Hi, I need you to design a four-rotor survey drone for power line work. The buyers are rental firms. They send machines out to crews who fly off field tracks, land hard, pack up in a hurry and bring them back muddy. What costs these firms money is a whole aircraft sitting in the workshop because one corner got hit. Crews must be able to take it down, put it up and swap a damaged corner by hand in the field, and nobody should be able to put it together so that a rotor turns the wrong way.

It's the 1,000 mm class, measured between diagonally opposite motors. I want 25 minutes in the air with the camera, and the option of a payload of up to 5 kg in the camera's place. The operating permits stop at 16 kg take-off. Customers already own 6S lithium packs (22.2 V, 22 Ah, 206 x 65 x 91 mm, 2.5 kg each, with a two-pole 8 mm socket in one end), so use those. The camera is also given: 72 x 52 x 52 mm plus a 16 mm lens barrel, about 240 g, with two M3 threads 20 mm apart underneath. It must look from 20 degrees above the horizon to straight down, and stay 80 mm off the ground whichever way it points. Packed, no piece may be bigger than 650 x 650 x 550 mm. It has to keep working in a rain shower.

We'll build 360 a year. Aim for 4,500 euros ex works without packs and camera, and go easy on tooling. We have our own lathes, mills, grinder, laser, press brake and printers. Outside we can get moulding, vacuum forming, casting, extrusion, composites, rubber, heat treatment, coating and circuit boards.

**Design reasoning**

**What 16 kg and 25 minutes ask for**

At 16 kg each rotor holds 157 N / 4 = 39 N in hover. I size the arms for 100 N per rotor, about 2.5 times that, and assume 5 g for a hard landing. By the tally of its parts the craft weighs 13.25 kg with camera. Four 660 mm rotors sweep 1.37 m², so ideal hover power is 130^1.5 / √(2 x 1.225 x 1.37) = 0.81 kW. At an assumed 45% overall, which leaves something for wind and manoeuvres, that is 1.8 kW.

**Getting the power into the air**

1. *Two packs in series.* One pack saves 2.5 kg and brings hover down to about 1.31 kW, but 80% of its 488 Wh lasts less than 18 minutes. Two last 26. In series they give 44.4 V, which halves the current of a parallel pair.

2. *660 mm propellers.* Neighbouring motors stand 707 mm apart, so the tips clear each other by 47 mm, and the canopy by 16 mm. A 576 mm propeller would need 2.06 kW and give less than 23 minutes.

3. *Direct drive from a bought stator and magnet ring.* At 39 N a rotor ideally needs 268 W, so about 450 W at an assumed 60%, or 1.4 N m at an estimated 3,050 rpm; the motor is rated at 1.6 N m. The speed controllers stop at 4,400 rpm, where it gives about 82 N for 2.9 N m, against a 3 N m peak, so thin a margin on an assumed 60% that a thrust stand must confirm it; 6,000 rpm would take 5.4 N m. A gearbox would add wear and noise for torque I don't need. Two 6900 bearings carry the shaft. Thrust runs from the bell to the shaft's head, then through circlip and lower bearing into the post.

4. *Speed controllers in the motor pods.* In the body they would send three phase leads through every arm joint. In the pod, two power contacts and four signal pins do, and the board sheds its heat through a pad into the aluminium base.

5. *Folding blades on pins held at both ends.* At 4,400 rpm a 44 g blade, centred 136 mm out, pulls 0.044 x 0.136 x 461² = 1.3 kN. Hub and top plate share it, so the pin isn't a cantilever. Both are 7075.

**A corner that a crew can replace**

6. *Plug-in arms instead of folding ones.* A folding arm packs quickly, but a bent hinge sends the body to the workshop. Here arm, motor, controller and propeller come away as one spare, about 410 mm long with its blades folded back. A 28 mm spigot enters the body by 50 mm and a hand-turned M38 x 1.5 sleeve draws it home. The connector mates on the way in.

7. *A 28 x 25 mm carbon tube.* Where it leaves the plug, 100 N x 277 mm over a section modulus of 786 mm³ gives 35 MPa. An aluminium tube of the same size would add about 40 g an arm.

8. *Two keys for two rotations.* Coloured marks fail in mud. Sockets for clockwise arms hold a 5 mm dowel, the others a 4 mm dowel farther forward, and the plugs are slotted to match. A wrong arm stops at least 10 mm short, where neither contacts nor thread meet.

**A body between four levers**

9. *Two 2 mm plates with the arm sockets between them.* The arm's moment at the socket screws is 100 N x 377 mm = 38 N m. Plates 42 mm apart take it as 900 N each in their own plane. A single 4 mm plate would see about 140 MPa over a 100 mm width, and would twist.

10. *Aluminium plates, not carbon.* Carbon would save about 0.24 kg. The price aim decides: 6061 is cheap and goes straight through our own laser.

**Packs, payload and ground**

11. *Packs under the belly.* On top, every battery change would open the rain cover. Below, they lie in a folded tray under two straps. The tray rests on two 12 mm braces that tie the legs together. With 10 kg of packs and payload at 5 g, each brace end carries 123 N at a 55 mm lever, or 77 MPa.

12. *One slide for camera or payload.* A T-shaped shoe enters one way only and locks with a sprung pin; its contacts meet at the end of the slide. The rail hangs on four captive dampers.

13. *Legs splayed 25 degrees, on skids 510 mm apart.* The camera's pitch axis lies 156 mm up and the lens edge swings on a 57 mm radius. Plain pinch screws would need a hex key, so leg sockets and brace clamps have hand levers, and each skid comes off with its two legs. A saw cut across each socket frees its lower end, which a hand could not close otherwise.

14. *Three direct-drive gimbal motors on bent arms.* The pitch motor and the leg that holds it load the roll axis most: 0.71 N x 39 mm + 0.32 N x 52 mm = 0.044 N m. The smaller pieces bring it to about 0.06 N m, against 0.15 N m rated.

**Keeping rain out**

15. The canopy drops over a gasketed lip on the hull, and rubber collars close the arm openings. Each pod has a gasketed lamp cover with a 2 mm drain at its lowest point. The motors stay open for cooling air, so their windings are varnished.

**Making 360 a year**

- Canopy: ABS, vacuum-formed over one raised tool, which saves a second large injection tool beside the hull's.
- Hull: ASA, moulded without slides; its side holes are drilled in a jig.
- Plates, tray and gimbal arms: laser-cut, then folded where needed, with bend radii to suit 5052.
- Sockets, plugs, sleeves, bells and posts: turned first, so that seats share one axis, then milled or drilled.
- Motor bases, caps, hubs and leg fittings: milled, with corners a cutter can reach.
- Blades: moulded in glass-filled nylon, in two hands.
- Bought: carbon tubes, stators and magnets, bearings, connectors, fuses, avionics, gimbal motors, fasteners.

**Cables**

- The packs, with a 200 A fuse in each one's plug, feed a red anti-spark plug, which is the isolator, then a current sensor and the distribution board, which has a 60 A fuse for each arm.
- At 4,400 rpm on all rotors the draw is about 5.3 kW / 0.9 / 44.4 V = 133 A. The plug is rated at 150 A, and 250 A for 30 s.
- The tail lamp has a safety switch. Until it is pressed, and again once the motors have stopped after a landing, the flight controller sends no throttle signal, so a slip on the radio can't start a rotor while arms or packs are handled. The radio's motor cut stays on until the hand that pressed the switch is clear of the rotors.
- Arm leads run inside the tubes; the gimbal's harness runs through its hollow motors.

**Assembly and service**

1. Lower plate into hull, then battery socket, arm sockets and collars.
2. Spacers, legs, braces and skids, tightened on a flat table.
3. Distribution board, antennas, upper plate, avionics, canopy.
4. Battery bay, payload rail, gimbal.
5. Motors and pods built and tested apart, clamped to their tubes, then the propellers.
6. Arms locked on, packs strapped in, rotation checked.

In the field, arms, packs, payload and each skid with its two legs come off by hand. Six screws open the canopy.

**Check against the brief**

- 1,000 mm between motors: met.
- 25 minutes with camera: not shown yet. The sum, 0.8 x 976 Wh / 1.8 kW = 26 minutes, rests on the assumed 45%, and below about 43% it falls short. A hover test at full weight must settle it; a shortfall calls for better blades or a lighter craft.
- 5 kg payload within 16 kg: missed. The craft without its 0.7 kg gimbal is 12.55 kg, which leaves 3.45 kg. Flight at 16 kg lasts about 20 minutes. Will 3.45 kg do for the buyer, or is a dearer craft, at least 1.55 kg lighter, wanted?
- Customers' packs: met; 206 mm packs lie in 209 mm between the tray's end walls.
- Camera view: met, 30 degrees up to 90 down.
- 80 mm off the ground: met, 99 mm at the worst angle.
- Packed size: met; the body on its skids is 550 x 510 x 500 mm.
- By hand, and no wrong rotation: met in the field, for whole arms and for each skid with its two legs; missed in the workshop. There phase leads can be swapped and a propeller of the wrong hand fits, so both are checked. Phase plugs, and every fit from blade to arm tube, must differ between the two hands; which pins, bores and screw circles are to tell them apart has still to be worked out.
- Hard landings: to be tested. At 16 kg and 5 g on four legs, 83 N x 300 mm / 375 mm³ gives 66 MPa in a leg, but one end of a skid may strike first.
- Rain: to be tested, above all the open motors and the packs in their open tray.
- Mud: open. The spigots have only 0.04 mm play, and caps for uncoupled arms and sockets aren't in the model yet; couplings and leg clamps need a trial with dirt.
- 360 a year: the processes suit it; capacity is to be confirmed.
- 4,500 euros: not costed. Aluminium plates, the formed canopy and the hull tool without slides serve it; parts, hours and tools must be added up before release.

Weak spots: a blown fuse drops the craft. But without fuses a short can start a fire, so the main and arm feeds have them, rated at 200 A and 60 A. The speed controllers let through no more than 200 A in all and 50 A each, so only a short should blow one. The fall itself stays open: will the buyer's crews fly over people, and so need a parachute? There is no stop button for turning rotors, only the radio's motor cut and loss of signal. At full thrust packs and payload pull 10 kg x 20.5 m/s² / 4 = 51 N on each leg, and a 5 g landing puts 123 N on each brace clamp, against about 300 N of grip from a lever pulled with 30 N. A slack lever can let them drop, so all eight are checked before each flight; a catch that keeps each lever shut has still to be drawn. Lift far out on a blade also tips its eye on the pin, which needs a spin test.

**Mixed-up rotors**

The model that follows still has the same phase leads, and the same fits from blade to arm tube, for both hands. That holds up its release, and so do the lever catches, the coupling caps, the costing and the hover, thrust, spin, landing, rain and mud tests; only the payload and the parachute wait for the buyer.

design.py (build123d, millimetres) builds the pieces and their assembly, and ends with product, the parts list, where each made piece names the folder of its shop programs. Its other words: bodies: what moves as one, the first standing still; joins: how the copies of a body hold; joints: a tree, each at 0 in the pose drawn; stops: copies that meet at the end of a range; cables: drawn only; order: each copy with the way it comes from, and how far; show: about six seconds of the product at work; carries: the load of its use; yearly: how many are made in a year; spec: the ratings, loads, sizes and flows of such a product; drives: what moves each axis; tools: tool points with their payload; balances: it walks, flies, swims or balances; tolerances: datums, sizes and fits that matter, by piece. Part 1 of 4:

FILE: design.py
"""Industrial quadrotor survey drone, 1,000 mm wheelbase: plug-in arms, folding propellers, camera gimbal."""

import functools
import math

from build123d import *


# ---------------------------------------------------------------- layout
WHEELBASE = 1000
HEIGHT = 500
ARM_Z = 416  # height of the arms' axes
ARM_ANGLES = (45, 135, 225, 315)  # front left, rear left, rear right, front right
CLOCKWISE = (True, False, True, False)  # seen from above
HUB_ANGLES = (-93.5, -88, -93.5, -88)
BLADE_LAG = 1.3
M3_CLEAR, M4_CLEAR, M3_SINK = 3.4, 4.5, 6.8
M3_WASHER = (7, 3.2, 0.5)  # ISO 7089
FIT = 0.05  # play of a tube in its clamp, and of a pilot in its seat
BOND = 0.1  # room for epoxy in a bonded seat
PRESS = 0.03  # interference in a reamed seat
LEAD_IN, TUBE_EDGE = 0.6, 0.4  # chamfers on a clamp's mouth and on a tube's end
DOWEL_L = 8

# ---------------------------------------------------------------- canopy and hull
PLAN = [(174, 0, 22), (153, 64, 34), (83, 134, 20), (0, 117, 220), (-83, 134, 20), (-156, 61, 36), (-161, 0, 400)]  # left half: x, y, corner radius
RIM_Z = 442  # where canopy and hull meet
CANOPY_WALL, ROOF_WALL = 1.6, 1.4
SKIRT_H, SKIRT_DRAFT = 12, 4
SHOULDER = [(12, 0), (19, 0.9), (26, 3.2), (33, 7), (40, 12.5)]  # height, and how far the canopy's edge has rolled in
# x, crown height, slope at the ridge, band edge y and z, step beside the band, wing line y and z
ROOF = [
    (-168, 19, 0, 55, 16, 3, 74, 11),
    (-150, 35, 0, 57, 30, 5, 79, 19),
    (-125, 47, 0, 59, 42, 5, 85, 26),
    (-90, 55, 0, 62, 49, 5, 93, 28),
    (-40, HEIGHT - RIM_Z, 0, 65, 52, 5, 104, 28),
    (10, 57, 0.08, 66, 49, 5, 116, 24),
    (60, 54, 0.24, 67, 42, 4.5, 128, 19),
    (100, 48, 0.3, 66, 34, 4, 137, 13),
    (140, 39, 0.3, 65, 25, 4, 146, 5),
    (180, 26, 0.3, 63, 12, 4, 155, -5),
]
BAND_STEP_W = 4
WING_STEPS = [(2, 3), (7, 4), (9, 7)]  # out and down from the wing line
WING_SLOPE = 0.12
CANOPY_SCREW_Z, CANOPY_HOLE, WASHER_SQUEEZE = 5, 4, 0.05  # above the rim
HULL_Z = 391  # underside
LIP_H, LIP_IN = 12, CANOPY_WALL + 0.3  # the lip that the canopy drops over
GASKET_H, GASKET_IN, GASKET_SQUEEZE = 2.5, 3.7, 0.65  # on a rebate at the lip's top
HULL_SKIN = [(HULL_Z, 10), (395, 6.8), (402, 4.6), (412, 3.3), (RIM_Z, LIP_IN)]  # height, set-back from the plan
HULL_ROOM = [(394, 10), (397, 8.4), (402, 7), (412, 5.7), (426, 5.1), (RIM_Z + LIP_H + 1, 4.7)]  # the same for its inside
LEDGE_IN, LUG_D, LUG_HOLE = 13, 9.6, 4  # the ledge under the lower plate and its lugs
INSERT_D, INSERT_L, RIB_R = 4, 4, 6
COLLAR_D, COLLAR_ROOT, COLLAR_END, COLLAR_DRAFT = 48.6, 144, 158, 1
GRIP_X, GRIP_W, GRIP_TOP, GRIP_IN, GRIP_WALL, HULL_DRAFT = 34, 38, 448, 6.5, 2, 1  # hollows that let the fingers under the canopy's rim
WINDOW_D, COLLAR_PLUG_D, COLLAR_BORE = 41, 41.4, 37.4  # the rubber collar is squeezed between the hull's window and the arm's socket
LAMP_W, LAMP_H, LAMP_T, LAMP_X, LAMP_Z = 30, 16, 7.5, -156.4, 426
LAMP_BACK_D = 10  # the part of the tail lamp that passes through the hull
LAMP_BUTTON_D, LAMP_BUTTON_H = 10, 1  # its safety switch
INLET_X, INLET_Y, INLET_Z, INLET_WALL, INLET_LEAN = -25, -116, 412, 3, 3  # flat for the battery socket on the right flank
INLET_LOBE_D, INLET_POLE_D, INLET_POLE, INLET_SCREWS = 14, 8, 5.6, 17
SHROUD_DS, SHROUD_WEB, SHROUD_L = (11.6, 10.4), 6, 13  # the plus pole's shroud is the thicker, so the plug fits one way only
MAIN_PLUG_L, MAIN_PLUG_H, MAIN_PLUG_T = 40, 18, 11
FAIRING, FAIRING_T, FAIRING_GAP = [(-2, -117), (-2, -125), (3, -124.5), (12, -120), (12, -117)], 2, 0.5  # a guard under the rim, ahead of the plug, in plan

# ---------------------------------------------------------------- centre frame
PLATE_T, PLATE_IN = 2, 10.5
SOCKET_H = 40
FLOOR_Z = ARM_Z - SOCKET_H / 2  # top of the lower plate
BELLY_Z = FLOOR_Z - PLATE_T
DECK_Z = ARM_Z + SOCKET_H / 2 + PLATE_T  # top of the upper plate
SPACERS = [(x, s * y) for x, y in ((144, 36), (56, 112.5), (-56, 112.5), (-141, 36)) for s in (1, -1)]
HATCH_L, HATCH_W = 128, 104  # opening in the upper plate
BOARD_L, BOARD_W, BOARD_T, BOARD_POST = 100, 76, 1.6, 10  # distribution board
BOARD_HOLES = [(x, y) for x in (-45, 45) for y in (-8, 8)]
BOARD_SOCKET, BOARD_SOCKET_PITCH, BOARD_SOCKET_H = (34, 24), 7.2, 22  # an XT60 socket for each arm, mirrored to each corner; as high as it is with its plug
BOARD_MAIN_PADS = [(-9, -27), (9, -27)]
BOARD_AUX_PADS = [[(5, 32), (11, 32)], [(-11, 32), (-5, 32)]]  # plus and minus of the avionics, and of the payload
MAIN_WIRE_HOLE, SOCKET_PIN_HOLE, FEED_WIRE_HOLE, PHASE_WIRE_HOLE = 5.2, 4.5, 3.75, 3
SHELF_L, SHELF_W, SHELF_POST = 80, 126, 10  # flight controller's plate
SHELF_HOLES = [(x, y) for x in (-32, 32) for y in (-57.5, 57.5)]
CONTROLLER, RADIO, POWER_MODULE = (70, 52, 18), (52, 64, 18), (46, 28, 12)
RADIO_X, POWER_MODULE_Y, GNSS_X, GNSS_D, GNSS_H = -106, 84, 104, 50, 28
REGULATOR, REGULATOR_Y = (40, 22, 12), 62  # the payload's own supply
SENSOR, SENSOR_AT, SENSOR_WINDOW_D, SENSOR_WINDOW_Z = (22, 10, 29), (-31, -80), 9, 18  # current sensor round the battery's plus lead
ANTENNAS, ANTENNA_HOLE = [(24, 96), (24, -96)], 6.5
GLAND_AT, GLAND_D, GLAND_HOLE, PAYLOAD_CABLE_D = (0, 92), 12, 12.2, 3.5  # an M12 gland seals and holds the payload cable

# ---------------------------------------------------------------- arm coupling: x along the arm from the seat
SEAT_R = 178  # from the craft's centre
TUBE_D, TUBE_BORE, TUBE_START, TUBE_L = 28, 25, 6.5, 277
THREAD_D, THREAD_PITCH, THREAD_L = 38, 1.5, 8  # M38 x 1.5
RELIEF_W, RELIEF_D = 3, 35.6
SOCKET_D, SOCKET_WAIST = 50, 33
SOCKET_FLANGES = [(-74, -64), (-46, -35)]
SOCKET_SCREW_Y = 11
SPIGOT_D, SPIGOT_L, SPIGOT_PLAY = 28, 50, 0.04  # H8/f7; the key enters its slot before the contacts meet
SPIGOT_RELIEF, SPIGOT_RELIEF_XS = 0.3, (-45, -15)  # it bears on two lands only, so it cannot wedge on its way in
CONNECTOR_D, CONNECTOR_L, CABLE_BORE = 22, 16, 20
CONNECTOR_X, CONTACT_L, CONNECTOR_POCKET = -41, 7, 1.5  # the mating face lies so deep that the pins end inside the spigot
BODY_CONNECTOR_X = -SPIGOT_L - 1
POWER_CONTACTS, SIGNAL_CONTACTS = [(5, -2), (-5, -2)], [(y, 5.5) for y in (-4.5, -1.5, 1.5, 4.5)]  # y, z; plus, then minus, the same on all four arms
ARM_SET_X, BODY_SET_X = -33, -57  # set screws that clock and hold the connectors
# Keys (diameter, x): thick and deep for a clockwise arm, thin and forward for the other hand. A wrong arm stops
# 10 short of home, where neither its contacts nor its sleeve's thread meet
KEY_CW, KEY_CCW, KEY_Z, KEY_PLAY = (5, -40.5), (4, -29), 11.3, 0.08
CATCH_RING, CATCH_X, CATCH_ROOT, CATCH_W = (35, 2), -14.5, 35, 2.7  # O-ring under the sleeve's skirt
SEAL_RING, SEAL_X, SEAL_ROOT, SEAL_W = (25, 1.5), -6, 25.6, 2  # O-ring on the spigot
FLANGE_D, FLANGE_T = 36, 5
BARREL_D, BARREL_END, SEAM_X, SEAM_W, SEAM_DEPTH = 32, 45, 27, 0.8, 0.4
CROSS_PIN_D, CROSS_PIN_X = 3, 20
FERRULE_D, FERRULE_L = 30, 7
SLEEVE_D, SLEEVE_FROM, SLEEVE_TO, SLEEVE_TAPER, SLEEVE_NOSE_D = 43, -18, 12, 9, 40
SLEEVE_PLAY = 0.3
FLUTES, FLUTE_D, FLUTE_DEPTH = 16, 10, 0.8

# ---------------------------------------------------------------- motor pod: origin on the rotor's axis at arm height
POD_D, POD_LOW, POD_TOP, POD_WALL, POD_DECK = 75, -18, 16, 2.5, 4  # heights
NECK_W, NECK_BLEND, NECK_END, NECK_STEP = 32, 40, -80, -40
EAR_XS, EAR_Y, EAR_D, EAR_BLEND = (-76, -56), 16.5, 8, 3.2
SPLIT, CAP_GAP = 0.4, 0.2  # gaps under the cap and at its end
SADDLE_EDGE_Z, SADDLE_FOOT_Y, SADDLE_END = -9.5, 11, -51  # the saddle's bevelled underside
CAP_R, CAP_START, CAP_EAR_H, CAP_SEAT_Z, CAP_BORE_D = 16.5, -72, 5, 6, 6.2
CAP_NOTCH_W, CAP_NOTCH_R = 25, 10  # the arch's flanks run on past its crown and carry the outer ears
CAP_RIB_W, CAP_RIB_Z, CAP_RIB_BLEND, CAP_BLOCK, CAP_TOP = 11, 18, 4.2, (-56, -45), 19.5  # rib along the crown, and the block on it
LOCATOR_X, LOCATOR_HOLE = -61.5, 3.1  # a screw in the cap enters the tube and keeps the motor upright
TUBE_FLOOR, LEAD_SEAL_T = -36, 3  # a rubber disc grips the leads, and is squeezed a sixth by the tube's end
FEED_D, SIGNAL_D, SEAL_FEEDS, SEAL_SIGNAL, SEAL_GRIP = 4, 2.5, [(3.5, -4), (-3.5, -4)], (-4, 3), 0.2  # the leads, and where they pass the disc: y, z
COVER_R, COVER_BOSS_D, COVER_BLEND = 32.5, 8, 5.5  # cover screws
COVER_T, LENS_D, LENS_H, DRAIN_D = 2, 56, 5, 2
POD_GASKET_T, POD_GASKET_ROOM = 1, 0.8
PHASE_X, PHASE_YS, PHASE_SLOT, LINK_R = 27, (-10, 0, 10), 6, 26
ESC_HOLES = [(12, -27), (12, 27), (-29.5, 0)]
ESC_FEED_PADS, ESC_SIGNAL_AT = [(-23.4, 4.2), (-23.4, -4.2)], (-26, -12.5)
ESC_GAP, PAD_T, PAD_XS, PAD_W = 2.5, 3, (2.5, 23.5), 37  # the pad lies behind the transistors, squeezed to the length of the board's spacers
PILOT_D, PILOT_H, PILOT_DEPTH = 26, 2.6, 3
POST_FLANGE_D, POST_FLANGE_T, POST_PCD, POST_SHOULDER_D, POST_BORE = 44, 4.5, 37, 31, 19.5
STATOR_D, STATOR_H, STATOR_BORE, STATOR_Z, SLOTS = 62, 15, 28, 25, 24
TOOTH_W, TOOTH_ROOT, TOOTH_TIP, COIL_T, COIL_END = 2.8, 19, 29.5, 1, 2.5
BEARING_BORE, BEARING_D, BEARING_W, BEARING_ZS = 10, 22, 6, (17, 37)  # 6900
BEARING_PLAY, BEARING_GRIP = 0.02, 0.005  # outer rings H7 with retaining compound, as the warm post would lose a press fit; inner rings k5
SHIM_D, SHIM_T, END_PLAY = 16, 1, 0.1
SLEEVE_OUT, SLEEVE_IN = 13, 10.1  # the spacer between the inner rings
CLIP_T, CLIP_ROOT, CLIP_SLOT = 1, 9.6, 1.1  # DIN 471 10 x 1
RING_D, RING_H, AIR_GAP, MAGNET_T, MAGNETS = 69, 17, 0.4, 1.7, 28
BELL_D, BELL_LOW, BELL_INNER_D, BELL_TOP, BELL_CROWN_D = 72, 18, 66, 51.5, 64
BELL_CEILING = BEARING_ZS[1] + BEARING_W + SHIM_T
BELL_RING_D, BELL_RING_H, BOSS_D, BOSS_Z = 52, 0.6, 30, 54.5
VANES, VANE_T, FAN_RS, FAN_H, FAN_CORNER = 8, 2, (16.5, 32.5), 5.5, 5.3  # a fan in the bell's ceiling draws air up through the stator
VENT_D, VENT_SPREAD, VENT_Z = 4.5, 7, BELL_CEILING + FAN_H / 2  # two outlets between each pair of vanes
SHAFT_LOW, SHAFT_SEAT_D, SHAFT_HEAD_D, SHAFT_HEAD_T, SHAFT_NOSE_D, SHAFT_NOSE_H = 13.5, 10.5, 13, 1.5, 6, 3

# ---------------------------------------------------------------- propeller, 248 mm pitch
PROP_R, PROP_PITCH, PIVOT_R = 330, 248, 21.5
HUB_T, HUB_PCD, HUB_W, HUB_BLEND = 7, 23, 16, 3.2
PILLAR_L, PILLAR_W, PILLAR_TAP = 23, 10, 8
TOP_PLATE_W, TOP_PLATE_T, SIGHT_R, SIGHT_D = 10, 3, 14, 3.5
PIVOT_D, PIVOT_L, PIVOT_THREAD, PIVOT_THREAD_L = 5, 16, 4, 5
PIVOT_SEAT, PIVOT_PLAY = 2, 0.03  # the shoulder is let into the hub and borne by the plate, so its thread is not bent
WASHER_D, WASHER_BORE, WASHER_T = 10, 5.3, 1
WAVE_T, WAVE_ROOM = 0.5, 0.7  # a DIN 137 wave washer sets the blade's friction
EYE_D, EYE_T, BUSH_D, BUSH_L, BUSH_GRIP = 14, 8.2, 7, 8, 0.08  # the blade's eye and its steel-backed bush
ROOT_D, ROOT_T, ROOT_W, ROOT_END, ROOT_DRAFT = 17, 6.4, 19, 28, 1.5
ROOT_HEEL = -8.3  # a flat for the gate
EDGE_T, CAMBER = 0.8, 0.03
# radius, leading edge y, trailing edge y, thickness, share of the helix angle
BLADE = [
    (32, -7, 7, 3.6, 0.05),
    (39, -10.5, 10, 4.4, 0.2),
    (48, -13, 18, 4.5, 0.4),
    (60, -13, 29, 4.5, 0.65),
    (84, -15, 38, 4.4, 0.85),
    (115, -15, 34.5, 4.1, 1),
    (172, -14.5, 26.5, 3.4, 1),
    (229, -14, 19, 2.8, 1),
    (286, -13, 12, 2.2, 1),
    (PROP_R, -13, 7.5, 1.8, 1),
]
PILLAR_H = WAVE_ROOM + 2 * WASHER_T + EYE_T
BLADE_Z = BOSS_Z + HUB_T + WAVE_ROOM + WASHER_T + EYE_T / 2

# ---------------------------------------------------------------- landing gear: z along the leg, y outward
SKID_Y, SKID_D, SKID_BORE, SKID_L = 255, 18, 15, 504
FOAM_D, FOAM_BORE, FOAM_START, FOAM_L = 40, 17, 89, 166  # the foam is stretched over the skid
LEG_X, LEG_D, LEG_BORE, SPLAY = 65, 20, 17, 25
SKID_Z = FOAM_D / 2
LEG_RUN = (BELLY_Z - SKID_Z) / math.cos(math.radians(SPLAY))  # along the leg, from skid to belly
LEG_TOP_Y = SKID_Y - LEG_RUN * math.sin(math.radians(SPLAY))
LEG_FOOT, LEG_HEAD = 11, 10  # the tube ends this far short of skid and belly
CLAMP_D, LUG_Y, LUG_W, PINCH_Y, SLIT, BLEND = 25, 19, 10, 14.5, 1.5, 3.2
HEAD_IN, HEAD_OUT, HEAD_Z, MOUTH_Z, LEG_PINCH_Z = -15.5, 23.5, -21, -48, -42  # leg socket
LEG_SCREWS = [(x, y) for x in (-6, 6) for y in (-9.5, 21)]
SAW_D, SAW_Y = 40, 24  # the slit runs out in the saw's arc
CLAMP_RUN, CLAMP_H, CLAMP_BLEND = 306, 12, 5.2  # brace clamp, from the skid
LEVER_SIDE, LEVER_SCREW_SEAT = CLAMP_D / 2, 4  # on either side of its slit
CROSS_CUT_Y, CROSS_CUT_Z = -4, -35  # a saw cut frees the leg socket's lower end, so that a hand lever can close it
BRACE_D, BRACE_BORE, BRACE_Z = 12, 10, 270
BRACE_BOSS_W, BRACE_BOSS_IN, BRACE_BOSS_LOW, BRACE_FLOOR, BRACE_MOUTH = 18, -36, -31, 4.5, 22.5
CLAMP_Y = SKID_Y - CLAMP_RUN * math.sin(math.radians(SPLAY))
BRACE_DROP = SKID_Z + CLAMP_RUN * math.cos(math.radians(SPLAY)) - BRACE_Z
LEVER_L, LEVER_T, LEVER_HUB_D, LEVER_TIP_D = 15, 4, 9, 5
TEE_D, TEE_H, TEE_L, TEE_SLEEVE_D, TEE_MIDDLE, TEE_SHOULDER = 24, 30, 35, 22, 22, 8
TEE_EAR_T, TEE_SCREW_X, TEE_SCREW_Z, TEE_BEVEL, TEE_BEVEL_ANGLE = 13, 13.3, 19, 4, 30
TEE_LEG_BORE = LEG_D + 0.25  # wide, so that the tee closes on the skid before it meets the leg

# ---------------------------------------------------------------- battery bay and payload mount
PACK = (206, 65, 91)  # 6S 22 Ah, on edge
PACK_PLUG, PACK_PLUG_Z, PACK_PLUG_IN, PACK_SOCKET = (44, 26, 15), 46, 13, (23, 11)  # the plug is long enough for its fuse
TRAY_L, TRAY_W, TRAY_T, TRAY_LIP, TRAY_BEND = 212, 156, 1.5, 14, 2
TRAY_BACK, TRAY_CORNER = 26, 6  # the packs are lifted over the front lip, pushed to the back wall, and strapped down between the two
TRAY_Z = BRACE_Z + BRACE_D / 2
LINER_T, MAT_T = 3, 2  # the liner stands higher than the screw heads, and the mat covers them
PACK_Z = TRAY_Z + TRAY_T + LINER_T + MAT_T
STRAP_XS, STRAP_W, STRAP_T = (-42, 42), 20, 1.5
STRAP_SLOT_Y, STRAP_SLOT_W = 66, 4
TRAY_WINDOWS = [(-86, 0, 18, 64), (86, 0, 18, 64), (0, 0, 18, 110)]
SADDLE_Y, SADDLE_W, SADDLE_SCREW, SADDLE_WALL, SADDLE_HEEL = 48, 15, 11, 4, 19
CLINCH_HOLE = 5.4
DAMPERS, DAMPER_D, DAMPER_H = [(x, y) for x in (-22, 22) for y in (-40, 40)], 15, 15
RAIL_Z = TRAY_Z - DAMPER_H
RAIL_L, RAIL_W, RAIL_H, RAIL_WEB, RAIL_EAR_D, RAIL_FLARE = 68, 58, 13.5, 5, 16, 1.5
SHOE_L, SHOE_W, SHOE_T, SHOE_NECK, SHOE_H, SHOE_PLAY, SHOE_SEAT = 42, 40, 5, 32, 10, 0.1, 4
SHOE_KEY = 4  # the head is wider on the left, so the shoe cannot enter back to front
SHOE_RAMP, SHOE_CORNER, SHOE_EDGE, SHOE_EDGE_ANGLE = 10, 2, 0.7, 30  # the ramp pushes the lock's pin aside; the top edge lifts the balls
BALL_PLUNGERS, PLUNGER_D, PLUNGER_L = [(-9, -17), (9, 17)], 5, 12  # they press the shoe on to the rail's lips
LOCK_D, LOCK_THREAD, LOCK_THREAD_L, LOCK_TRAVEL, LOCK_BOSS_W = 4, 8, 15, 4, 14
CONTACT_W, CONTACT_H, CONTACT_NOSE, CONTACT_DEPTH = 13, 6.5, (10.4, 4), 5.5  # the contacts meet end on, along the slide
CONTACT_WINDOW, CONTACT_X = (9, 14), -26.5
CONTACT_PIN_D, CONTACT_PINS = 0.8, [(y, z) for y in (-3.75, -1.25, 1.25, 3.75) for z in (-1, 1)]
SHOE_DROP = RAIL_WEB + 2 * SHOE_PLAY
SHOE_Z = RAIL_Z - SHOE_DROP
STOP_PAST = 0.25  # the lock's pin drops into its notch this far before the shoe meets the stop
STOP_D, STOP_Y = 4, 12
STOP_X = -SHOE_L / 2 - STOP_D / 2 - STOP_PAST

# ---------------------------------------------------------------- camera gimbal
GIMBAL_D, GIMBAL_H, GIMBAL_CASE, GIMBAL_BORE, GIMBAL_PCD, GIMBAL_TAP = 40, 20, 8, 7, 25, 6
YAW_Z = SHOE_Z - SHOE_H - GIMBAL_H  # the yaw rotor's face
CAMERA, LENS_BARREL_D, LENS_BARREL_L = (72, 52, 52), 46, 16
CRADLE_T, CRADLE_BEND, CRADLE_HOLES = 3, 3, [(-10, 0), (10, 0)]
YOKE_T, YOKE_W, YOKE_BEND, YOKE_BLEND, YOKE_PASS = 6, 30, 10, 8, -28  # the harness changes sides through a hole at YOKE_PASS
CABLE_BUSH_BORE = 5  # nylon bushes keep the harness off the arms' edges
CAMERA_Z, ROLL_X, PITCH_Y = YAW_Z - 70, -82, CAMERA[1] / 2 + CRADLE_T + GIMBAL_H  # gimbal centre; the roll and pitch motors' back faces
YAW_REACH, ROLL_REACH = (-ROLL_X, YAW_Z - CAMERA_Z), (PITCH_Y, -ROLL_X - GIMBAL_H)
CRADLE_REACH = (CAMERA[2] / 2, CAMERA[1] / 2 + CRADLE_T)
GIMBAL_BOX, GIMBAL_BOX_X, IMU, IMU_Y = (44, 26, 9), -45, (18, 13, 5), 14  # controller on the yaw arm; gyroscopes under the cradle

LOW, HIGH = (Align.CENTER, Align.CENTER, Align.MIN), (Align.CENTER, Align.CENTER, Align.MAX)
FLIP = Rot(180, 0, 0)


# ================================================================ shared geometry
def circle_of(radius, count, start=0):
    """Points evenly spaced on a circle."""
    return [(radius * math.cos(t), radius * math.sin(t)) for t in (math.radians(start + 360 * k / count) for k in range(count))]


def turned(points, axis=Axis.Z):
    """A solid of revolution from its half section, as (radius, place along the axis)."""
    with BuildPart() as solid:
        with BuildSketch(Plane.XZ):
            with BuildLine():
                Polyline(*(points if axis == Axis.Z else [p[::-1] for p in points]), close=True)
            make_face()
        revolve(axis=axis)
    return solid.part


def ring(outer, bore, height):
    with BuildPart() as part:
        with BuildSketch():
            Circle(outer / 2)
            Circle(bore / 2, mode=Mode.SUBTRACT)
        extrude(amount=height)
    return part.part


def tube_length(outer, bore, length):
    """A length of tube with chamfered ends."""
    r = outer / 2
    return turned([(bore / 2, 0), (r - TUBE_EDGE, 0), (r, TUBE_EDGE), (r, length - TUBE_EDGE), (r - TUBE_EDGE, length), (bore / 2, length)])


def lead_in(d):
    """The chamfer on a bore whose mouth is at z = 0, z outward."""
    return turned([(0, 0), (d / 2 + LEAD_IN, 0), (d / 2 - LEAD_IN, -2 * LEAD_IN), (0, -2 * LEAD_IN)])


def tapped(d, depth):
    """The room of a blind thread, from z = 0 down, with the tap drill's run-out and point below it."""
    core = {3: 2.5, 4: 3.3}[d] / 2
    return turned([(0, 0), (d / 2, 0), (d / 2, -depth), (core, -depth), (core, -depth - 1.2), (0, -depth - 1.2 - 0.6 * core)])


def hollows(face):
    """The inside corners of a flat outline, which a cutter leaves round."""
    return [v for v in face.vertices() if sum(face.is_inside((v.X + x, v.Y + y, 0)) for x, y in circle_of(0.05, 24, 7)) > 13]


def smooth(rows, count):
    """Rows at even steps of their first value, on curves through the given ones that never overshoot."""
    xs = [r[0] for r in rows]
    steps = [b - a for a, b in zip(xs, xs[1:])]
    rates = [[(v - u) / h for u, v in zip(a, b)] for a, b, h in zip(rows, rows[1:], steps)]
    slopes = [rates[0], *([2 * p * q / (p + q) if p * q > 0 else 0 for p, q in zip(a, b)] for a, b in zip(rates, rates[1:])), rates[-1]]
    out = []
    for i in range(count):
        x = xs[0] + (xs[-1] - xs[0]) * i / (count - 1)
        k = min(sum(x >= v for v in xs), len(steps)) - 1
        h, t = steps[k], (x - xs[k]) / steps[k]
        out.append([(1 + 2 * t) * (1 - t) ** 2 * a + t * (1 - t) ** 2 * h * p + t * t * (3 - 2 * t) * b + t * t * (t - 1) * h * q for a, b, p, q in zip(rows[k], rows[k + 1], slopes[k], slopes[k + 1])])
    return out


def plan_arcs(inset):
    """The rounded corners of the body's plan, set back by inset: start, middle and end of each."""
    corners = [*PLAN, *[(x, -y, r) for x, y, r in PLAN[-2:0:-1]]]
    points, arcs = [Vector(x, y) for x, y, _ in corners], []
    for k, (p, (_, _, r)) in enumerate(zip(points, corners)):
        back, on = (points[k - 1] - p).normalized(), (points[(k + 1) % len(points)] - p).normalized()
        half, middle = math.acos(back.dot(on)) / 2, (back + on).normalized()
        centre, radius = p + middle * (r / math.sin(half)), r - math.copysign(1, on.cross(back).Z) * inset
        start, end = (centre + (p + way * (r / math.tan(half)) - centre).normalized() * radius for way in (back, on))
        arcs.append((start, centre - middle * radius, end))
    return arcs


@functools.cache
def plan(inset=0, z=0):
    arcs = plan_arcs(inset)
    with BuildSketch(Plane.XY.offset(z)) as outline:
        with BuildLine():
            for arc, following in zip(arcs, arcs[1:] + arcs[:1]):
                ThreePointArc(*arc)
                Line(arc[2], following[0])
        make_face()
    return outline.sketch


def skirt_in(z):
    return z * math.tan(math.radians(SKIRT_DRAFT))


def canopy_screws():
    """Six places on the canopy's skirt, z outward: beside the nose, at the waist and beside the tail."""
    arcs, places = plan_arcs(skirt_in(CANOPY_SCREW_Z)), []
    for edge, share in ((Edge.make_line(arcs[0][2], arcs[1][0]), 0.5), (Edge.make_three_point_arc(*arcs[3]), 0.5), (Edge.make_three_point_arc(*arcs[6]), 0.1)):
        at, along = edge @ share, edge % share
        out = Vector(along.Y, -along.X).normalized()
        for side in (1, -1):
            places.append(Plane((at.X, side * at.Y, CANOPY_SCREW_Z), z_dir=(out.X, side * out.Y, skirt_in(1))).location)
    return places


RIM = Pos(0, 0, RIM_Z)
INLET = Pos(INLET_X, INLET_Y, INLET_Z) * Rot(90 + INLET_LEAN, 0, 0)  # z outward
TAIL = Pos(LAMP_X, 0, LAMP_Z) * Rot(0, 0, -90) * Rot(90 + INLET_LEAN, 0, 0)
ARMS = [Rot(0, 0, angle) * Pos(0, 0, ARM_Z) for angle in ARM_ANGLES]  # x outward
SEATS = [arm * Pos(SEAT_R, 0, 0) for arm in ARMS]
PODS = [arm * Pos(WHEELBASE / 2, 0, 0) for arm in ARMS]
HUBS = [pod * Rot(0, 0, angle) for pod, angle in zip(PODS, HUB_ANGLES)]
LEGS = [Rot(0, 0, turn) * Pos(x, SKID_Y, SKID_Z) * Rot(SPLAY, 0, 0) for turn in (0, 180) for x in (-LEG_X, LEG_X)]  # z up the leg
LEG_TOPS = [Rot(0, 0, turn) * Pos(x, LEG_TOP_Y, 0) for turn in (0, 180) for x in (-LEG_X, LEG_X)]
SOCKET_HOLES = [((a + b) / 2, y) for a, b in SOCKET_FLANGES for y in (-SOCKET_SCREW_Y, SOCKET_SCREW_Y)]
POLES = [(-INLET_POLE, 0), (INLET_POLE, 0)]
EARS = [(x, y) for x in EAR_XS for y in (-EAR_Y, EAR_Y)]
SADDLES = [Pos(x, y, TRAY_Z) * Rot(0, 0, 0 if x > 0 else 180) for x in (-LEG_X, LEG_X) for y in (-SADDLE_Y, SADDLE_Y)]
POST_HOLES, COVER_HOLES, HUB_HOLES = (circle_of(r, 4, 45) for r in (POST_PCD / 2, COVER_R, HUB_PCD / 2))
LOCK_AT = Pos(0, -SHOE_W / 2 - 0.5 - LOCK_THREAD_L, -SHOE_DROP - SHOE_T / 2) * Rot(90, 0, 0)  # on the payload rail
GIMBAL_HOLES = circle_of(GIMBAL_PCD / 2, 3)
TUBE_END = SEAT_R + TUBE_START + TUBE_L - WHEELBASE / 2  # in the pod
VENT_ANGLES = [360 * k / VANES + side * VENT_SPREAD for k in range(VANES) for side in (-1, 1)]


def flat(places, holes=((0, 0),)):
    """Where holes of placed pieces fall in plan."""
    return [tuple((place * Pos(*hole)).position)[:2] for place in places for hole in holes]


# ================================================================ canopy and hull
@functools.cache
def roof(wall):
    """All that lies under the canopy's top: raised band with a ridge over the nose, flanks, and stepped wings."""
    rows, sections, far = smooth(ROOF, 18), [], 190
    for k, (x, crown, ridge, band_y, band_z, step, wing_y, wing_z) in enumerate(rows):
        before, after = rows[max(k - 1, 0)], rows[min(k + 1, len(rows) - 1)]
        drop = wall * math.hypot(1, (after[1] - before[1]) / (after[0] - before[0]))
        foot_y, foot_z, edges = band_y + BAND_STEP_W, band_z - step, []
        band = [(0, crown), (0.35 * band_y, crown - 0.35 * ridge * band_y), (0.7 * band_y, band_z + (crown - band_z) * (0.6 - 1.2 * ridge)), (band_y, band_z)]
        flank = [(foot_y, foot_z), ((foot_y + wing_y) / 2 + 2, 0.75 * foot_z + 0.25 * wing_z), (wing_y, wing_z)]
        wing = [(wing_y, wing_z), *((wing_y + out, wing_z - down) for out, down in WING_STEPS)]
        wing += [(far, wing[-1][1] - WING_SLOPE * (far - wing[-1][0])), (far, -40)]
        for side in (1, -1):
            for curve in (band, [band[-1], flank[0]], flank, *zip(wing, wing[1:])):
                points = [Vector(x, side * (y - 0.4 * wall * y / max(y, band_y)), z - drop) for y, z in curve]
                edges.append(Edge.make_bezier(*points) if len(points) > 2 else Edge.make_line(*points))
        edges.append(Edge.make_line(points[-1], (x, -points[-1].Y, points[-1].Z)))
        sections.append(Wire(edges))
    return Solid.make_loft(sections)


@functools.cache
def canopy_body(wall=0, below=0):
    """The canopy as a solid; with wall, the room inside it, which runs on below the rim."""
    thin = min(wall, ROOF_WALL)
    with BuildPart() as body:
        loft([plan(wall + skirt_in(z), z) for z in (-below, SKIRT_H)], ruled=True)
        loft([plan((thin * (1 + roll / 50) if roll else wall) + skirt_in(z) + roll, z) for z, roll in SHOULDER])
        z, roll = SHOULDER[-1]
        extrude(plan(thin * (1 + roll / 50) + skirt_in(z) + roll + 0.5, z - 1), amount=HEIGHT - RIM_Z)
        add(roof(thin), mode=Mode.INTERSECT)
    return body.part


def make_canopy():
    with BuildPart() as canopy:
        add(canopy_body())
        add(canopy_body(CANOPY_WALL, 1), mode=Mode.SUBTRACT)
        with Locations(*canopy_screws()):
            Cylinder(CANOPY_HOLE / 2, 4 * CANOPY_WALL, mode=Mode.SUBTRACT)
    return canopy.part


def recess(seat, width, height, wall=0):
    """A flat seat sunk into the hull, open downward; with wall, the hull behind it too."""
    with BuildPart() as hollow:
        for z in (HULL_Z - 2 - seat.position.Z, height / 2 + 1.5 + wall):
            back = wall - z * math.tan(math.radians(INLET_LEAN))
            with BuildSketch(Plane(seat * Rot(-90 - INLET_LEAN, 0, 0)).offset(z)):
                with Locations((0, back)):
                    RectangleRounded(width + 3 + 2 * back, 30, 1 + wall, align=(Align.CENTER, Align.MAX))
        loft(ruled=True)
    return hollow.part


def finger_hollows(wall=0):
    """A hollow in each flank that runs from the belly up behind the canopy's skirt; with wall, the hull behind it too."""
    low, high = HULL_Z - 1, GRIP_TOP + wall
    half, lean = GRIP_W / 2 + wall, (high - low) * math.tan(math.radians(HULL_DRAFT))
    with BuildPart() as hollow:
        with BuildSketch(Plane.XZ) as side:
            Polygon((GRIP_X - half - lean, low), (GRIP_X + half + lean, low), (GRIP_X + half, high), (GRIP_X - half, high), align=None)
            fillet(side.vertices().group_by(Axis.Y)[-1], 6 + wall)
        extrude(amount=SEAT_R, both=True)
        loft([plan(GRIP_IN + wall + lean, low), plan(GRIP_IN + wall, high + 1)], ruled=True, mode=Mode.SUBTRACT)
    return hollow.part


def hull_lip():
    with BuildPart() as lip:
        loft([plan(LIP_IN + skirt_in(z), RIM_Z + z) for z in (0, LIP_H - GASKET_H)], ruled=True)
    return lip.part


@functools.cache
def hull_body():
    """The hull as a solid: flared wall, lip, finger hollows, and the seats of tail lamp and battery plug."""
    with BuildPart() as body:
        for sections in (HULL_SKIN[:-1], HULL_SKIN[-2:]):
            loft([plan(inset, z) for z, inset in sections])
        add(hull_lip())
        extrude(plan(GASKET_IN, RIM_Z + LIP_H - GASKET_H), amount=GASKET_H)
        with BuildSketch(Plane.XY.offset(RIM_Z - FAIRING_GAP)):
            Polygon(*FAIRING, align=None)
        extrude(amount=FAIRING_T, dir=(0, 0, -1))
        add([recess(TAIL, LAMP_W, LAMP_H), recess(INLET, MAIN_PLUG_L, MAIN_PLUG_H), finger_hollows()], mode=Mode.SUBTRACT)
    return body.part


@functools.cache
def hull_room():
    """The room inside it, open at both ends: a ledge with lugs under the lower plate, and a rib behind each insert."""
    with BuildPart() as room:
        loft([plan(inset, z) for z, inset in HULL_ROOM], ruled=True)
        with BuildSketch(Plane.XY.offset(HULL_Z)):
            add(plan(LEDGE_IN))
            with Locations(*SPACERS):
                Circle(LUG_D / 2, mode=Mode.SUBTRACT)
            with Locations(*SPACERS):
                Circle(LUG_HOLE / 2)
        extrude(amount=BELLY_Z - HULL_Z)
        with Locations(*[(*tuple((place * Pos(0, 0, RIB_R - LIP_IN - INSERT_L)).position)[:2], BELLY_Z + 3) for place in canopy_screws()]):
            Cone(RIB_R + 0.7, RIB_R - 0.1, RIM_Z + LIP_H - BELLY_Z, align=LOW, mode=Mode.SUBTRACT)
        add([recess(INLET, MAIN_PLUG_L, MAIN_PLUG_H, INLET_WALL), finger_hollows(GRIP_WALL)], mode=Mode.SUBTRACT)
    return room.part


def hull_holes():
    """The drilled holes, as (place with z outward, diameter, countersink): inserts, arm windows, tail lamp, battery socket and its screws."""
    return [*((RIM * place * Pos(0, 0, -LIP_IN), INSERT_D, 0) for place in canopy_screws()), *((arm * Pos(COLLAR_END - 6, 0, 0) * Rot(0, 90, 0), WINDOW_D, 0) for arm in ARMS), (TAIL, LAMP_BACK_D + 0.5, 0),
            *((INLET * Pos(side * x, 0), d, sink) for side in (1, -1) for x, d, sink in ((INLET_POLE, INLET_LOBE_D + 0.5, 0), (INLET_SCREWS, M3_CLEAR, M3_SINK)))]


def make_hull():
    """The wall round the frame, in the craft's own coordinates."""
    with BuildPart() as hull:
        add(hull_body())
        add(hull_room(), mode=Mode.SUBTRACT)
        for place, d, sink in hull_holes():
            with Locations(place):
                if sink:
                    CounterSinkHole(d / 2, sink / 2, 6, 90)
                else:
                    Cylinder(d / 2, 20, mode=Mode.SUBTRACT)
    return hull.part


def collar_bore():
    """The room of the arm's socket in the collar, from the inner end out, as (radius, x)."""
    return [(COLLAR_BORE / 2, COLLAR_ROOT), (THREAD_D / 2 + 0.2, COLLAR_END)]


def make_arm_collar():
    """In its arm's coordinates; its back follows the hull's flare."""
    back = COLLAR_D / 2 - (COLLAR_END - COLLAR_ROOT) * math.tan(math.radians(COLLAR_DRAFT))
    with BuildPart() as collar:
        add(turned([(0, COLLAR_ROOT), (back, COLLAR_ROOT), (COLLAR_D / 2, COLLAR_END), (0, COLLAR_END)], Axis.X))
        add(ARMS[0].inverse() * hull_body(), mode=Mode.SUBTRACT)
        add(turned([(0, COLLAR_ROOT), (WINDOW_D / 2 - 0.2, COLLAR_ROOT), (COLLAR_PLUG_D / 2, COLLAR_ROOT + 2), (COLLAR_PLUG_D / 2, COLLAR_END), (0, COLLAR_END)], Axis.X))
        add(turned([(0, COLLAR_ROOT), *collar_bore(), (0, COLLAR_END)], Axis.X), mode=Mode.SUBTRACT)
    return collar.part


def make_canopy_gasket():
    with BuildPart() as gasket:
        with BuildSketch(Plane.XY.offset(LIP_H - GASKET_H)):
            add(plan(CANOPY_WALL + skirt_in(LIP_H - GASKET_H / 2) - GASKET_SQUEEZE))
            add(plan(GASKET_IN), mode=Mode.SUBTRACT)
        extrude(amount=GASKET_H)
    return gasket.part


# ================================================================ centre frame
def plate_outline(extra):
    """A centre plate with the holes that both have, and these further ones: (diameter, places)."""
    with BuildSketch() as outline:
        add(plan(PLATE_IN))
        with Locations((INLET_X, INLET_Y + INLET_WALL - 8.5)):  # clears the battery socket's flat
            RectangleRounded(MAIN_PLUG_L + 12, 20, 1.5, mode=Mode.SUBTRACT)
        for d, places in [(M3_CLEAR, flat(SEATS, SOCKET_HOLES) + SPACERS), *extra]:
            with Locations(*places):
                Circle(d / 2, mode=Mode.SUBTRACT)
    return outline.sketch


def make_lower_plate():
    with BuildPart() as plate:
        extrude(plate_outline([(M3_CLEAR, flat(LEG_TOPS, LEG_SCREWS) + BOARD_HOLES), (ANTENNA_HOLE, ANTENNAS), (GLAND_HOLE, [GLAND_AT])]), amount=PLATE_T)
    return plate.part


def make_upper_plate():
    with BuildPart() as plate:
        extrude(plate_outline([(M3_CLEAR, SHELF_HOLES)]), amount=PLATE_T)
        with BuildSketch():
            RectangleRounded(HATCH_L, HATCH_W, 18)
            with Locations((0, -POWER_MODULE_Y)):
                RectangleRounded(76, 28, 10)
            with Locations(*[(x, y) for x in (-112, 112) for y in (-46, 46)]):
                Circle(9)
        extrude(amount=PLATE_T, mode=Mode.SUBTRACT)
    return plate.part


def make_controller_plate():
    with BuildPart() as plate:
        with BuildSketch():
            RectangleRounded(SHELF_L, SHELF_W, 7)
            with Locations(*SHELF_HOLES):
                Circle(M3_CLEAR / 2, mode=Mode.SUBTRACT)
            with Locations((0, -42), (0, 42)):
                SlotOverall(52, 18, mode=Mode.SUBTRACT)
        extrude(amount=PLATE_T)
    return plate.part


def arm_pads():
    """Plus and minus pin of each arm's socket on the distribution board."""
    x, y = BOARD_SOCKET
    return [[(math.copysign(x, math.cos(t)) + side * BOARD_SOCKET_PITCH / 2, math.copysign(y, math.sin(t))) for side in (1, -1)] for t in map(math.radians, ARM_ANGLES)]


def make_distribution_board():
    with BuildPart() as board:
        with BuildSketch():
            RectangleRounded(BOARD_L, BOARD_W, 5)
            for d, places in ((3.2, BOARD_HOLES), (MAIN_WIRE_HOLE, BOARD_MAIN_PADS), (SOCKET_PIN_HOLE, sum(arm_pads(), []))):
                with Locations(*places):
                    Circle(d / 2, mode=Mode.SUBTRACT)
        extrude(amount=BOARD_T)
    return board.part


# ================================================================ arm coupling
def socket_profile():
    """The socket's outside from the seat back, as (radius, x)."""
    nose, relief, flange, waist = THREAD_D / 2, RELIEF_D / 2, SOCKET_D / 2, SOCKET_WAIST / 2
    (a, b), (c, d) = SOCKET_FLANGES
    groove = [(nose, CATCH_X + CATCH_W / 2), (CATCH_ROOT / 2, CATCH_X + CATCH_W / 2), (CATCH_ROOT / 2, CATCH_X - CATCH_W / 2), (nose, CATCH_X - CATCH_W / 2)]
    return [(nose - 1, 0), (nose, -1), (nose, -THREAD_L), (relief, -THREAD_L), (relief, -THREAD_L - RELIEF_W), (nose, -THREAD_L - RELIEF_W), *groove,
            (nose, d), (flange, d), (flange, c), (waist, c), (waist, b), (flange, b), (flange, a)]


def socket_bore():
    """Its bore from the seat back: spigot, connector, cable way."""
    spigot, connector, floor = SPIGOT_D / 2, CONNECTOR_D / 2, BODY_CONNECTOR_X
    return [(spigot + 0.6, 0), (spigot, -1.6), (spigot, floor), (connector, floor), (connector, floor - CONNECTOR_L), (CABLE_BORE / 2, floor - CONNECTOR_L), (CABLE_BORE / 2, SOCKET_FLANGES[0][0])]


def make_arm_socket():
    with BuildPart() as socket:
        add(turned(socket_profile() + socket_bore()[::-1], Axis.X))
        Box(200, 2 * SOCKET_D, SOCKET_H, mode=Mode.INTERSECT)
        for side in (Location(), FLIP):
            with Locations(*[side * Pos(x, y, SOCKET_H / 2) for x, y in SOCKET_HOLES]):
                add(tapped(3, 7), mode=Mode.SUBTRACT)
        for d, x in (KEY_CW, KEY_CCW):  # one of the two takes a dowel
            with Locations((x, 0, SOCKET_H / 2)):
                Hole((d - PRESS) / 2, 10)
        with Locations((BODY_SET_X, 0, 0)):
            Cylinder(1.5, SOCKET_H, align=HIGH, mode=Mode.SUBTRACT)
    return socket.part


def step_in(radius, start, end, root):
    """A groove in a turned profile."""
    return [(radius, start), (root, start), (root, end), (radius, end)]


def plug_profile():
    """The plug's outside from the spigot's tip on, as (radius, x), without its grooves."""
    spigot = (SPIGOT_D - SPIGOT_PLAY) / 2
    return [(spigot - 0.8, -SPIGOT_L), (spigot, 1.5 - SPIGOT_L), (spigot, 0), (FLANGE_D / 2, 0), (FLANGE_D / 2, FLANGE_T), (BARREL_D / 2, FLANGE_T), (BARREL_D / 2, BARREL_END - 0.6), (BARREL_D / 2 - 0.6, BARREL_END)]


def plug_grooves():
    """The spigot's relief, the O-ring's groove and the seam round the barrel: from, to, root diameter."""
    return [(*SPIGOT_RELIEF_XS, SPIGOT_D - 2 * SPIGOT_RELIEF), (SEAL_X - SEAL_W / 2, SEAL_X + SEAL_W / 2, SEAL_ROOT), (SEAM_X, SEAM_X + SEAM_W, BARREL_D - 2 * SEAM_DEPTH)]


def plug_bore():
    connector, tube = CONNECTOR_D / 2, (TUBE_D + BOND) / 2
    return [(connector + 0.4, -SPIGOT_L), (connector, 0.4 - SPIGOT_L), (connector, CONNECTOR_X + CONNECTOR_L), (CABLE_BORE / 2, CONNECTOR_X + CONNECTOR_L),
            (CABLE_BORE / 2, TUBE_START), (tube, TUBE_START), (tube, BARREL_END - 0.4), (tube + 0.4, BARREL_END)]


def arm_plug(key):
    d, x = key
    with BuildPart() as plug:
        add(turned(plug_profile() + plug_bore()[::-1], Axis.X))
        for start, end, root in plug_grooves():
            add(turned(step_in(FLANGE_D / 2, start, end, root / 2), Axis.X), mode=Mode.SUBTRACT)
        with BuildSketch():  # the slot that the socket's key enters
            with Locations((-SPIGOT_L, 0)):
                SlotCenterToCenter(2 * (SPIGOT_L + x + 0.5), d + KEY_PLAY)
        extrude(amount=SPIGOT_D, mode=Mode.SUBTRACT)
        with Locations((CROSS_PIN_X, 0, 0)):
            Cylinder(CROSS_PIN_D / 2, 2 * BARREL_D, mode=Mode.SUBTRACT)
        with Locations((ARM_SET_X, 0, 0)):
            Cylinder(1.5, SPIGOT_D, align=HIGH, mode=Mode.SUBTRACT)
    return plug.part


def make_arm_plug_cw():
    return arm_plug(KEY_CW)


def make_arm_plug_ccw():
    return arm_plug(KEY_CCW)


def sleeve_profile():
    r = SLEEVE_D / 2
    return [(r - 0.8, SLEEVE_FROM), (r, SLEEVE_FROM + 0.8), (r, SLEEVE_TO - SLEEVE_TAPER), (SLEEVE_NOSE_D / 2, SLEEVE_TO - 0.8), (SLEEVE_NOSE_D / 2 - 0.8, SLEEVE_TO)]


def sleeve_bore():
    """Skirt over the O-ring, thread, its run-out, and the lip that draws the plug's flange home."""
    skirt, thread, lip = (THREAD_D + SLEEVE_PLAY) / 2, THREAD_D / 2, (BARREL_D + SLEEVE_PLAY) / 2
    return [(skirt + 0.4, SLEEVE_FROM), (skirt, SLEEVE_FROM + 1), (skirt, -THREAD_L), (thread, -THREAD_L), (thread, FLANGE_T - RELIEF_W),
            (skirt, FLANGE_T - RELIEF_W), (skirt, FLANGE_T), (lip, FLANGE_T), (lip, SLEEVE_TO)]


def make_lock_sleeve():
    with BuildPart() as sleeve:
        add(turned(sleeve_profile() + sleeve_bore()[::-1], Axis.X))
        with BuildSketch(Plane.YZ.offset(SLEEVE_FROM)):
            with Locations(*circle_of(SLEEVE_D / 2 + FLUTE_D / 2 - FLUTE_DEPTH, FLUTES)):
                Circle(FLUTE_D / 2)
        extrude(amount=SLEEVE_TO - SLEEVE_FROM, mode=Mode.SUBTRACT)
    return sleeve.part


def make_ferrule():
    with BuildPart() as ferrule:
        add(ring(FERRULE_D, TUBE_D + BOND, FERRULE_L))
        chamfer(ferrule.edges().filter_by(GeomType.CIRCLE).group_by(Axis.Z)[-1].sort_by(SortBy.RADIUS)[-1], 0.4)
    return ferrule.part


def make_arm_tube():
    """Both holes are drilled in one jig once the plug is bonded, and blown clean before any lead goes in."""
    with BuildPart() as tube:
        add(Rot(0, 90, 0) * tube_length(TUBE_D, TUBE_BORE, TUBE_L))
        with Locations((CROSS_PIN_X - TUBE_START, 0, 0)):
            Cylinder(CROSS_PIN_D / 2, 2 * TUBE_D, mode=Mode.SUBTRACT)
        with Locations((TUBE_L - TUBE_END + LOCATOR_X, 0, 0)):
            Cylinder(LOCATOR_HOLE / 2, TUBE_D, align=LOW, mode=Mode.SUBTRACT)
    return tube.part


# ================================================================ motor pod
@functools.cache
def pod_outline():
    """Motor housing, neck and the clamp's four ears, in plan."""
    with BuildSketch() as outline:
        Circle(POD_D / 2)
        Rectangle(-NECK_END - EAR_D / 2, NECK_W, align=(Align.MAX, Align.CENTER))
        fillet(hollows(outline.face()), NECK_BLEND)
        with Locations(*EARS):
            Circle(EAR_D / 2)
        with Locations((NECK_END, 0)):
            Rectangle(EAR_D / 2, 2 * EAR_Y, align=(Align.MIN, Align.CENTER))
        fillet(hollows(outline.face()), EAR_BLEND)
    return outline.sketch


@functools.cache
def pod_room(inset=0):
    """The controller's room, with the bosses of the cover screws standing in it."""
    with BuildSketch() as room:
        Circle(POD_D / 2 - POD_WALL - inset)
        with Locations(*COVER_HOLES):
            Circle(COVER_BOSS_D / 2 + inset, mode=Mode.SUBTRACT)
        fillet([v for v in room.vertices() if abs(v.Y) > 1], COVER_BLEND - inset)
    return room.sketch


def phase_slot():  # filled with silicone round the leads, which is not drawn
    with BuildSketch() as slot:
        with Locations((PHASE_X, 0)):
            SlotCenterToCenter(PHASE_YS[-1] - PHASE_YS[0], PHASE_SLOT, rotation=90)
    return slot.sketch


def make_motor_base():
    deck, ear = POD_TOP - POD_DECK, EAR_Y + EAR_D / 2
    with BuildPart() as base:
        extrude(Pos(0, 0, POD_LOW) * pod_outline(), amount=POD_TOP - POD_LOW)
        extrude(Pos(0, 0, POD_LOW) * pod_room(), amount=deck - POD_LOW, mode=Mode.SUBTRACT)
        # saddle for the tube
        with Locations((NECK_STEP, 0, -SPLIT / 2)):
            Box(POD_D, POD_D, POD_D, align=(Align.MAX, Align.CENTER, Align.MIN), mode=Mode.SUBTRACT)
        with BuildSketch(Plane.YZ.offset(SADDLE_END)):
            Polygon((SADDLE_FOOT_Y, POD_LOW), (ear + 1, POD_LOW), (ear + 1, SADDLE_EDGE_Z), align=None)
            mirror(about=Plane.YZ)
        extrude(amount=NECK_END - SADDLE_END, mode=Mode.SUBTRACT)
        with Locations(Pos(TUBE_FLOOR, 0, 0) * Rot(0, 90, 0)):
            Cylinder((TUBE_D + FIT) / 2, TUBE_FLOOR - NECK_END, align=HIGH, mode=Mode.SUBTRACT)
            Cylinder(CABLE_BORE / 2, 6, align=LOW, mode=Mode.SUBTRACT)
        with Locations(*[(x, y, -SPLIT / 2) for x, y in EARS]):
            add(tapped(3, 7), mode=Mode.SUBTRACT)
        # deck
        with Locations((0, 0, POD_TOP)):
            Hole(PILOT_D / 2, PILOT_DEPTH)
            with Locations(*ESC_HOLES):
                Hole(1.5, POD_DECK)
        extrude(Pos(0, 0, deck) * phase_slot(), amount=POD_DECK, mode=Mode.SUBTRACT)
        with Locations(*[Pos(x, y, deck) * FLIP for x, y in POST_HOLES]):
            CounterSinkHole(M3_CLEAR / 2, M3_SINK / 2, POD_DECK + 1, 90)
        with Locations(*[Pos(x, y, POD_LOW) * FLIP for x, y in COVER_HOLES]):
            add(tapped(3, 7), mode=Mode.SUBTRACT)
    return base.part

def cap_section():
    """The clamp cap seen along the tube: an arch that runs out into the ears, with a rib on its crown."""
    ear = EAR_Y + EAR_D / 2
    touch = math.atan2(CAP_EAR_H, ear) + math.acos(CAP_R / math.hypot(ear, CAP_EAR_H))
    y, z = CAP_R * math.cos(touch), CAP_R * math.sin(touch)
    with BuildSketch() as section:
        with BuildLine():
            Polyline((-y, z), (-ear, CAP_EAR_H), (-ear, SPLIT / 2), (ear, SPLIT / 2), (ear, CAP_EAR_H), (y, z))
            ThreePointArc((y, z), (0, CAP_R), (-y, z))
        make_face()
        with Locations((0, CAP_TOP)):
            Rectangle(CAP_RIB_W, CAP_TOP / 2, align=(Align.CENTER, Align.MAX))
        fillet(hollows(section.face()), CAP_RIB_BLEND)
        Circle((TUBE_D + FIT) / 2, mode=Mode.SUBTRACT)
    return section.sketch


def cap_notch():
    """The notch in the clamp cap's crown, between its outer ears."""
    with BuildSketch() as notch:
        with Locations((CAP_START, 0)):
            RectangleRounded(CAP_NOTCH_W, CAP_NOTCH_W, CAP_NOTCH_R, align=(Align.MAX, Align.CENTER))
    return notch.sketch


def make_clamp_cap():
    with BuildPart() as cap:
        extrude(Plane.YZ.offset(NECK_END) * cap_section(), amount=NECK_STEP - CAP_GAP - NECK_END)
        extrude(pod_outline(), amount=CAP_TOP + 1, mode=Mode.INTERSECT)
        extrude(cap_notch(), amount=CAP_TOP + 1, mode=Mode.SUBTRACT)
        for x, side in zip(CAP_BLOCK, (Align.MAX, Align.MIN)):
            with Locations((x, 0, CAP_RIB_Z)):
                Box(20, NECK_W, 5, align=(side, Align.CENTER, Align.MIN), mode=Mode.SUBTRACT)
        with Locations(*[(x, y, CAP_R) for x, y in EARS]):
            CounterBoreHole(1.6, CAP_BORE_D / 2, CAP_R - CAP_SEAT_Z, CAP_R)
        with Locations((LOCATOR_X, 0, CAP_RIB_Z)):
            Hole(1.5, 6)
    return cap.part


def lamp_cover_section():
    """Half section from the axis along the inside and back along the outside; z = 0 seats on the gasket."""
    r, lens = POD_D / 2, LENS_D / 2
    return [(0, -LENS_H), (lens - COVER_T - 4, -LENS_H), (lens - COVER_T + 0.6, 0), (r, 0), (r - 0.1, -COVER_T), (lens, -COVER_T), (lens - 5, -LENS_H - COVER_T), (0, -LENS_H - COVER_T)]


def make_lamp_cover():
    with BuildPart() as cover:
        add(turned(lamp_cover_section()))
        with Locations(*COVER_HOLES):
            Hole(M3_CLEAR / 2, COVER_T + 1)
        Hole(DRAIN_D / 2, LENS_H + COVER_T + 1)  # the pod breathes and drains at its lowest point
    return cover.part


def make_pod_gasket():
    with BuildPart() as gasket:
        with BuildSketch():
            Circle(POD_D / 2)
            add(pod_room(), mode=Mode.SUBTRACT)
            with Locations(*COVER_HOLES):
                Circle(M3_CLEAR / 2, mode=Mode.SUBTRACT)
        extrude(amount=POD_GASKET_T)
    return gasket.part


def make_lead_seal():
    with BuildPart() as seal:
        with BuildSketch():
            Circle(TUBE_D / 2)
            for d, places in ((FEED_D, SEAL_FEEDS), (SIGNAL_D, [SEAL_SIGNAL])):
                with Locations(*places):
                    Circle((d - SEAL_GRIP) / 2, mode=Mode.SUBTRACT)
        extrude(amount=LEAD_SEAL_T)
    return seal.part


def make_speed_controller():  # its power parts hang on the underside, and its flat chips face the deck
    with BuildPart() as board:
        extrude(pod_room(1), amount=BOARD_T)
        for d, places in ((3.2, ESC_HOLES), (PHASE_WIRE_HOLE, [(PHASE_X, y) for y in PHASE_YS]), (FEED_WIRE_HOLE, ESC_FEED_PADS)):
            with Locations(*places):
                Cylinder(d / 2, 3 * BOARD_T, mode=Mode.SUBTRACT)
    return board.part


def make_thermal_pad():
    with BuildPart() as pad:
        with BuildSketch():
            with Locations((sum(PAD_XS) / 2, 0)):
                RectangleRounded(PAD_XS[1] - PAD_XS[0], PAD_W, 2)
        extrude(amount=PAD_T)
    return pad.part


def post_profile():
    """The stator post's outside from the pilot up, as (radius, z)."""
    pilot, flange, seat, top = (PILOT_D - FIT) / 2, POST_FLANGE_D / 2, (STATOR_BORE - FIT) / 2, BEARING_ZS[1] + BEARING_W
    low, high = POD_TOP - PILOT_H, POD_TOP + POST_FLANGE_T
    return [(pilot - 0.4, low), (pilot, low + 0.4), (pilot, POD_TOP), (flange, POD_TOP), (flange, high), (POST_SHOULDER_D / 2, high), (POST_SHOULDER_D / 2, STATOR_Z), (seat, STATOR_Z), (seat, top - 0.5), (seat - 0.5, top)]


def post_bore():
    seat, low, top = (BEARING_D + BEARING_PLAY) / 2, POD_TOP - PILOT_H, BEARING_ZS[1] + BEARING_W
    return [(seat + 0.4, low), (seat, low + 0.4), (seat, BEARING_ZS[0] + BEARING_W), (POST_BORE / 2, BEARING_ZS[0] + BEARING_W), (POST_BORE / 2, BEARING_ZS[1]), (seat, BEARING_ZS[1]), (seat, top - 0.4), (seat + 0.4, top)]


def make_stator_post():
    with BuildPart() as post:
        add(turned(post_profile() + post_bore()[::-1]))
        with Locations(*[(x, y, POD_TOP + POST_FLANGE_T) for x, y in POST_HOLES]):
            Hole(1.5, POST_FLANGE_T)
    return post.part


def make_bearing_spacer():  # it carries the pressing force from one inner ring to the other, past the balls
    return ring(SLEEVE_OUT, SLEEVE_IN, BEARING_ZS[1] - BEARING_ZS[0] - BEARING_W)


def bell_profile():
    """The bell's outside from the boss down, as (radius, z)."""
    r = BELL_D / 2
    return [(BOSS_D / 2 - 0.5, BOSS_Z), (BOSS_D / 2, BOSS_Z - 0.5), (BOSS_D / 2, BOSS_Z - 1.5), (BELL_RING_D / 2 - BELL_RING_H, BELL_TOP + BELL_RING_H), (BELL_RING_D / 2, BELL_TOP),
            (BELL_CROWN_D / 2, BELL_TOP), (r, BELL_TOP - 1.5), (r, BELL_LOW + 0.4), (r - 0.4, BELL_LOW)]


def bell_bore():
    """Its inside from the skirt up: the magnet ring's seat, the ceiling, the shaft's seat."""
    seat, step, head = (RING_D + FIT) / 2, STATOR_Z + (STATOR_H + RING_H) / 2, (SHAFT_HEAD_D + 0.2) / 2
    return [(seat + 0.4, BELL_LOW), (seat, BELL_LOW + 0.4), (seat, step), (BELL_INNER_D / 2, step), (BELL_INNER_D / 2, BELL_CEILING), (SHAFT_SEAT_D / 2, BELL_CEILING),
            (SHAFT_SEAT_D / 2, BOSS_Z - SHAFT_HEAD_T - 0.4), (SHAFT_SEAT_D / 2 + 0.4, BOSS_Z - SHAFT_HEAD_T), (head, BOSS_Z - SHAFT_HEAD_T), (head, BOSS_Z)]
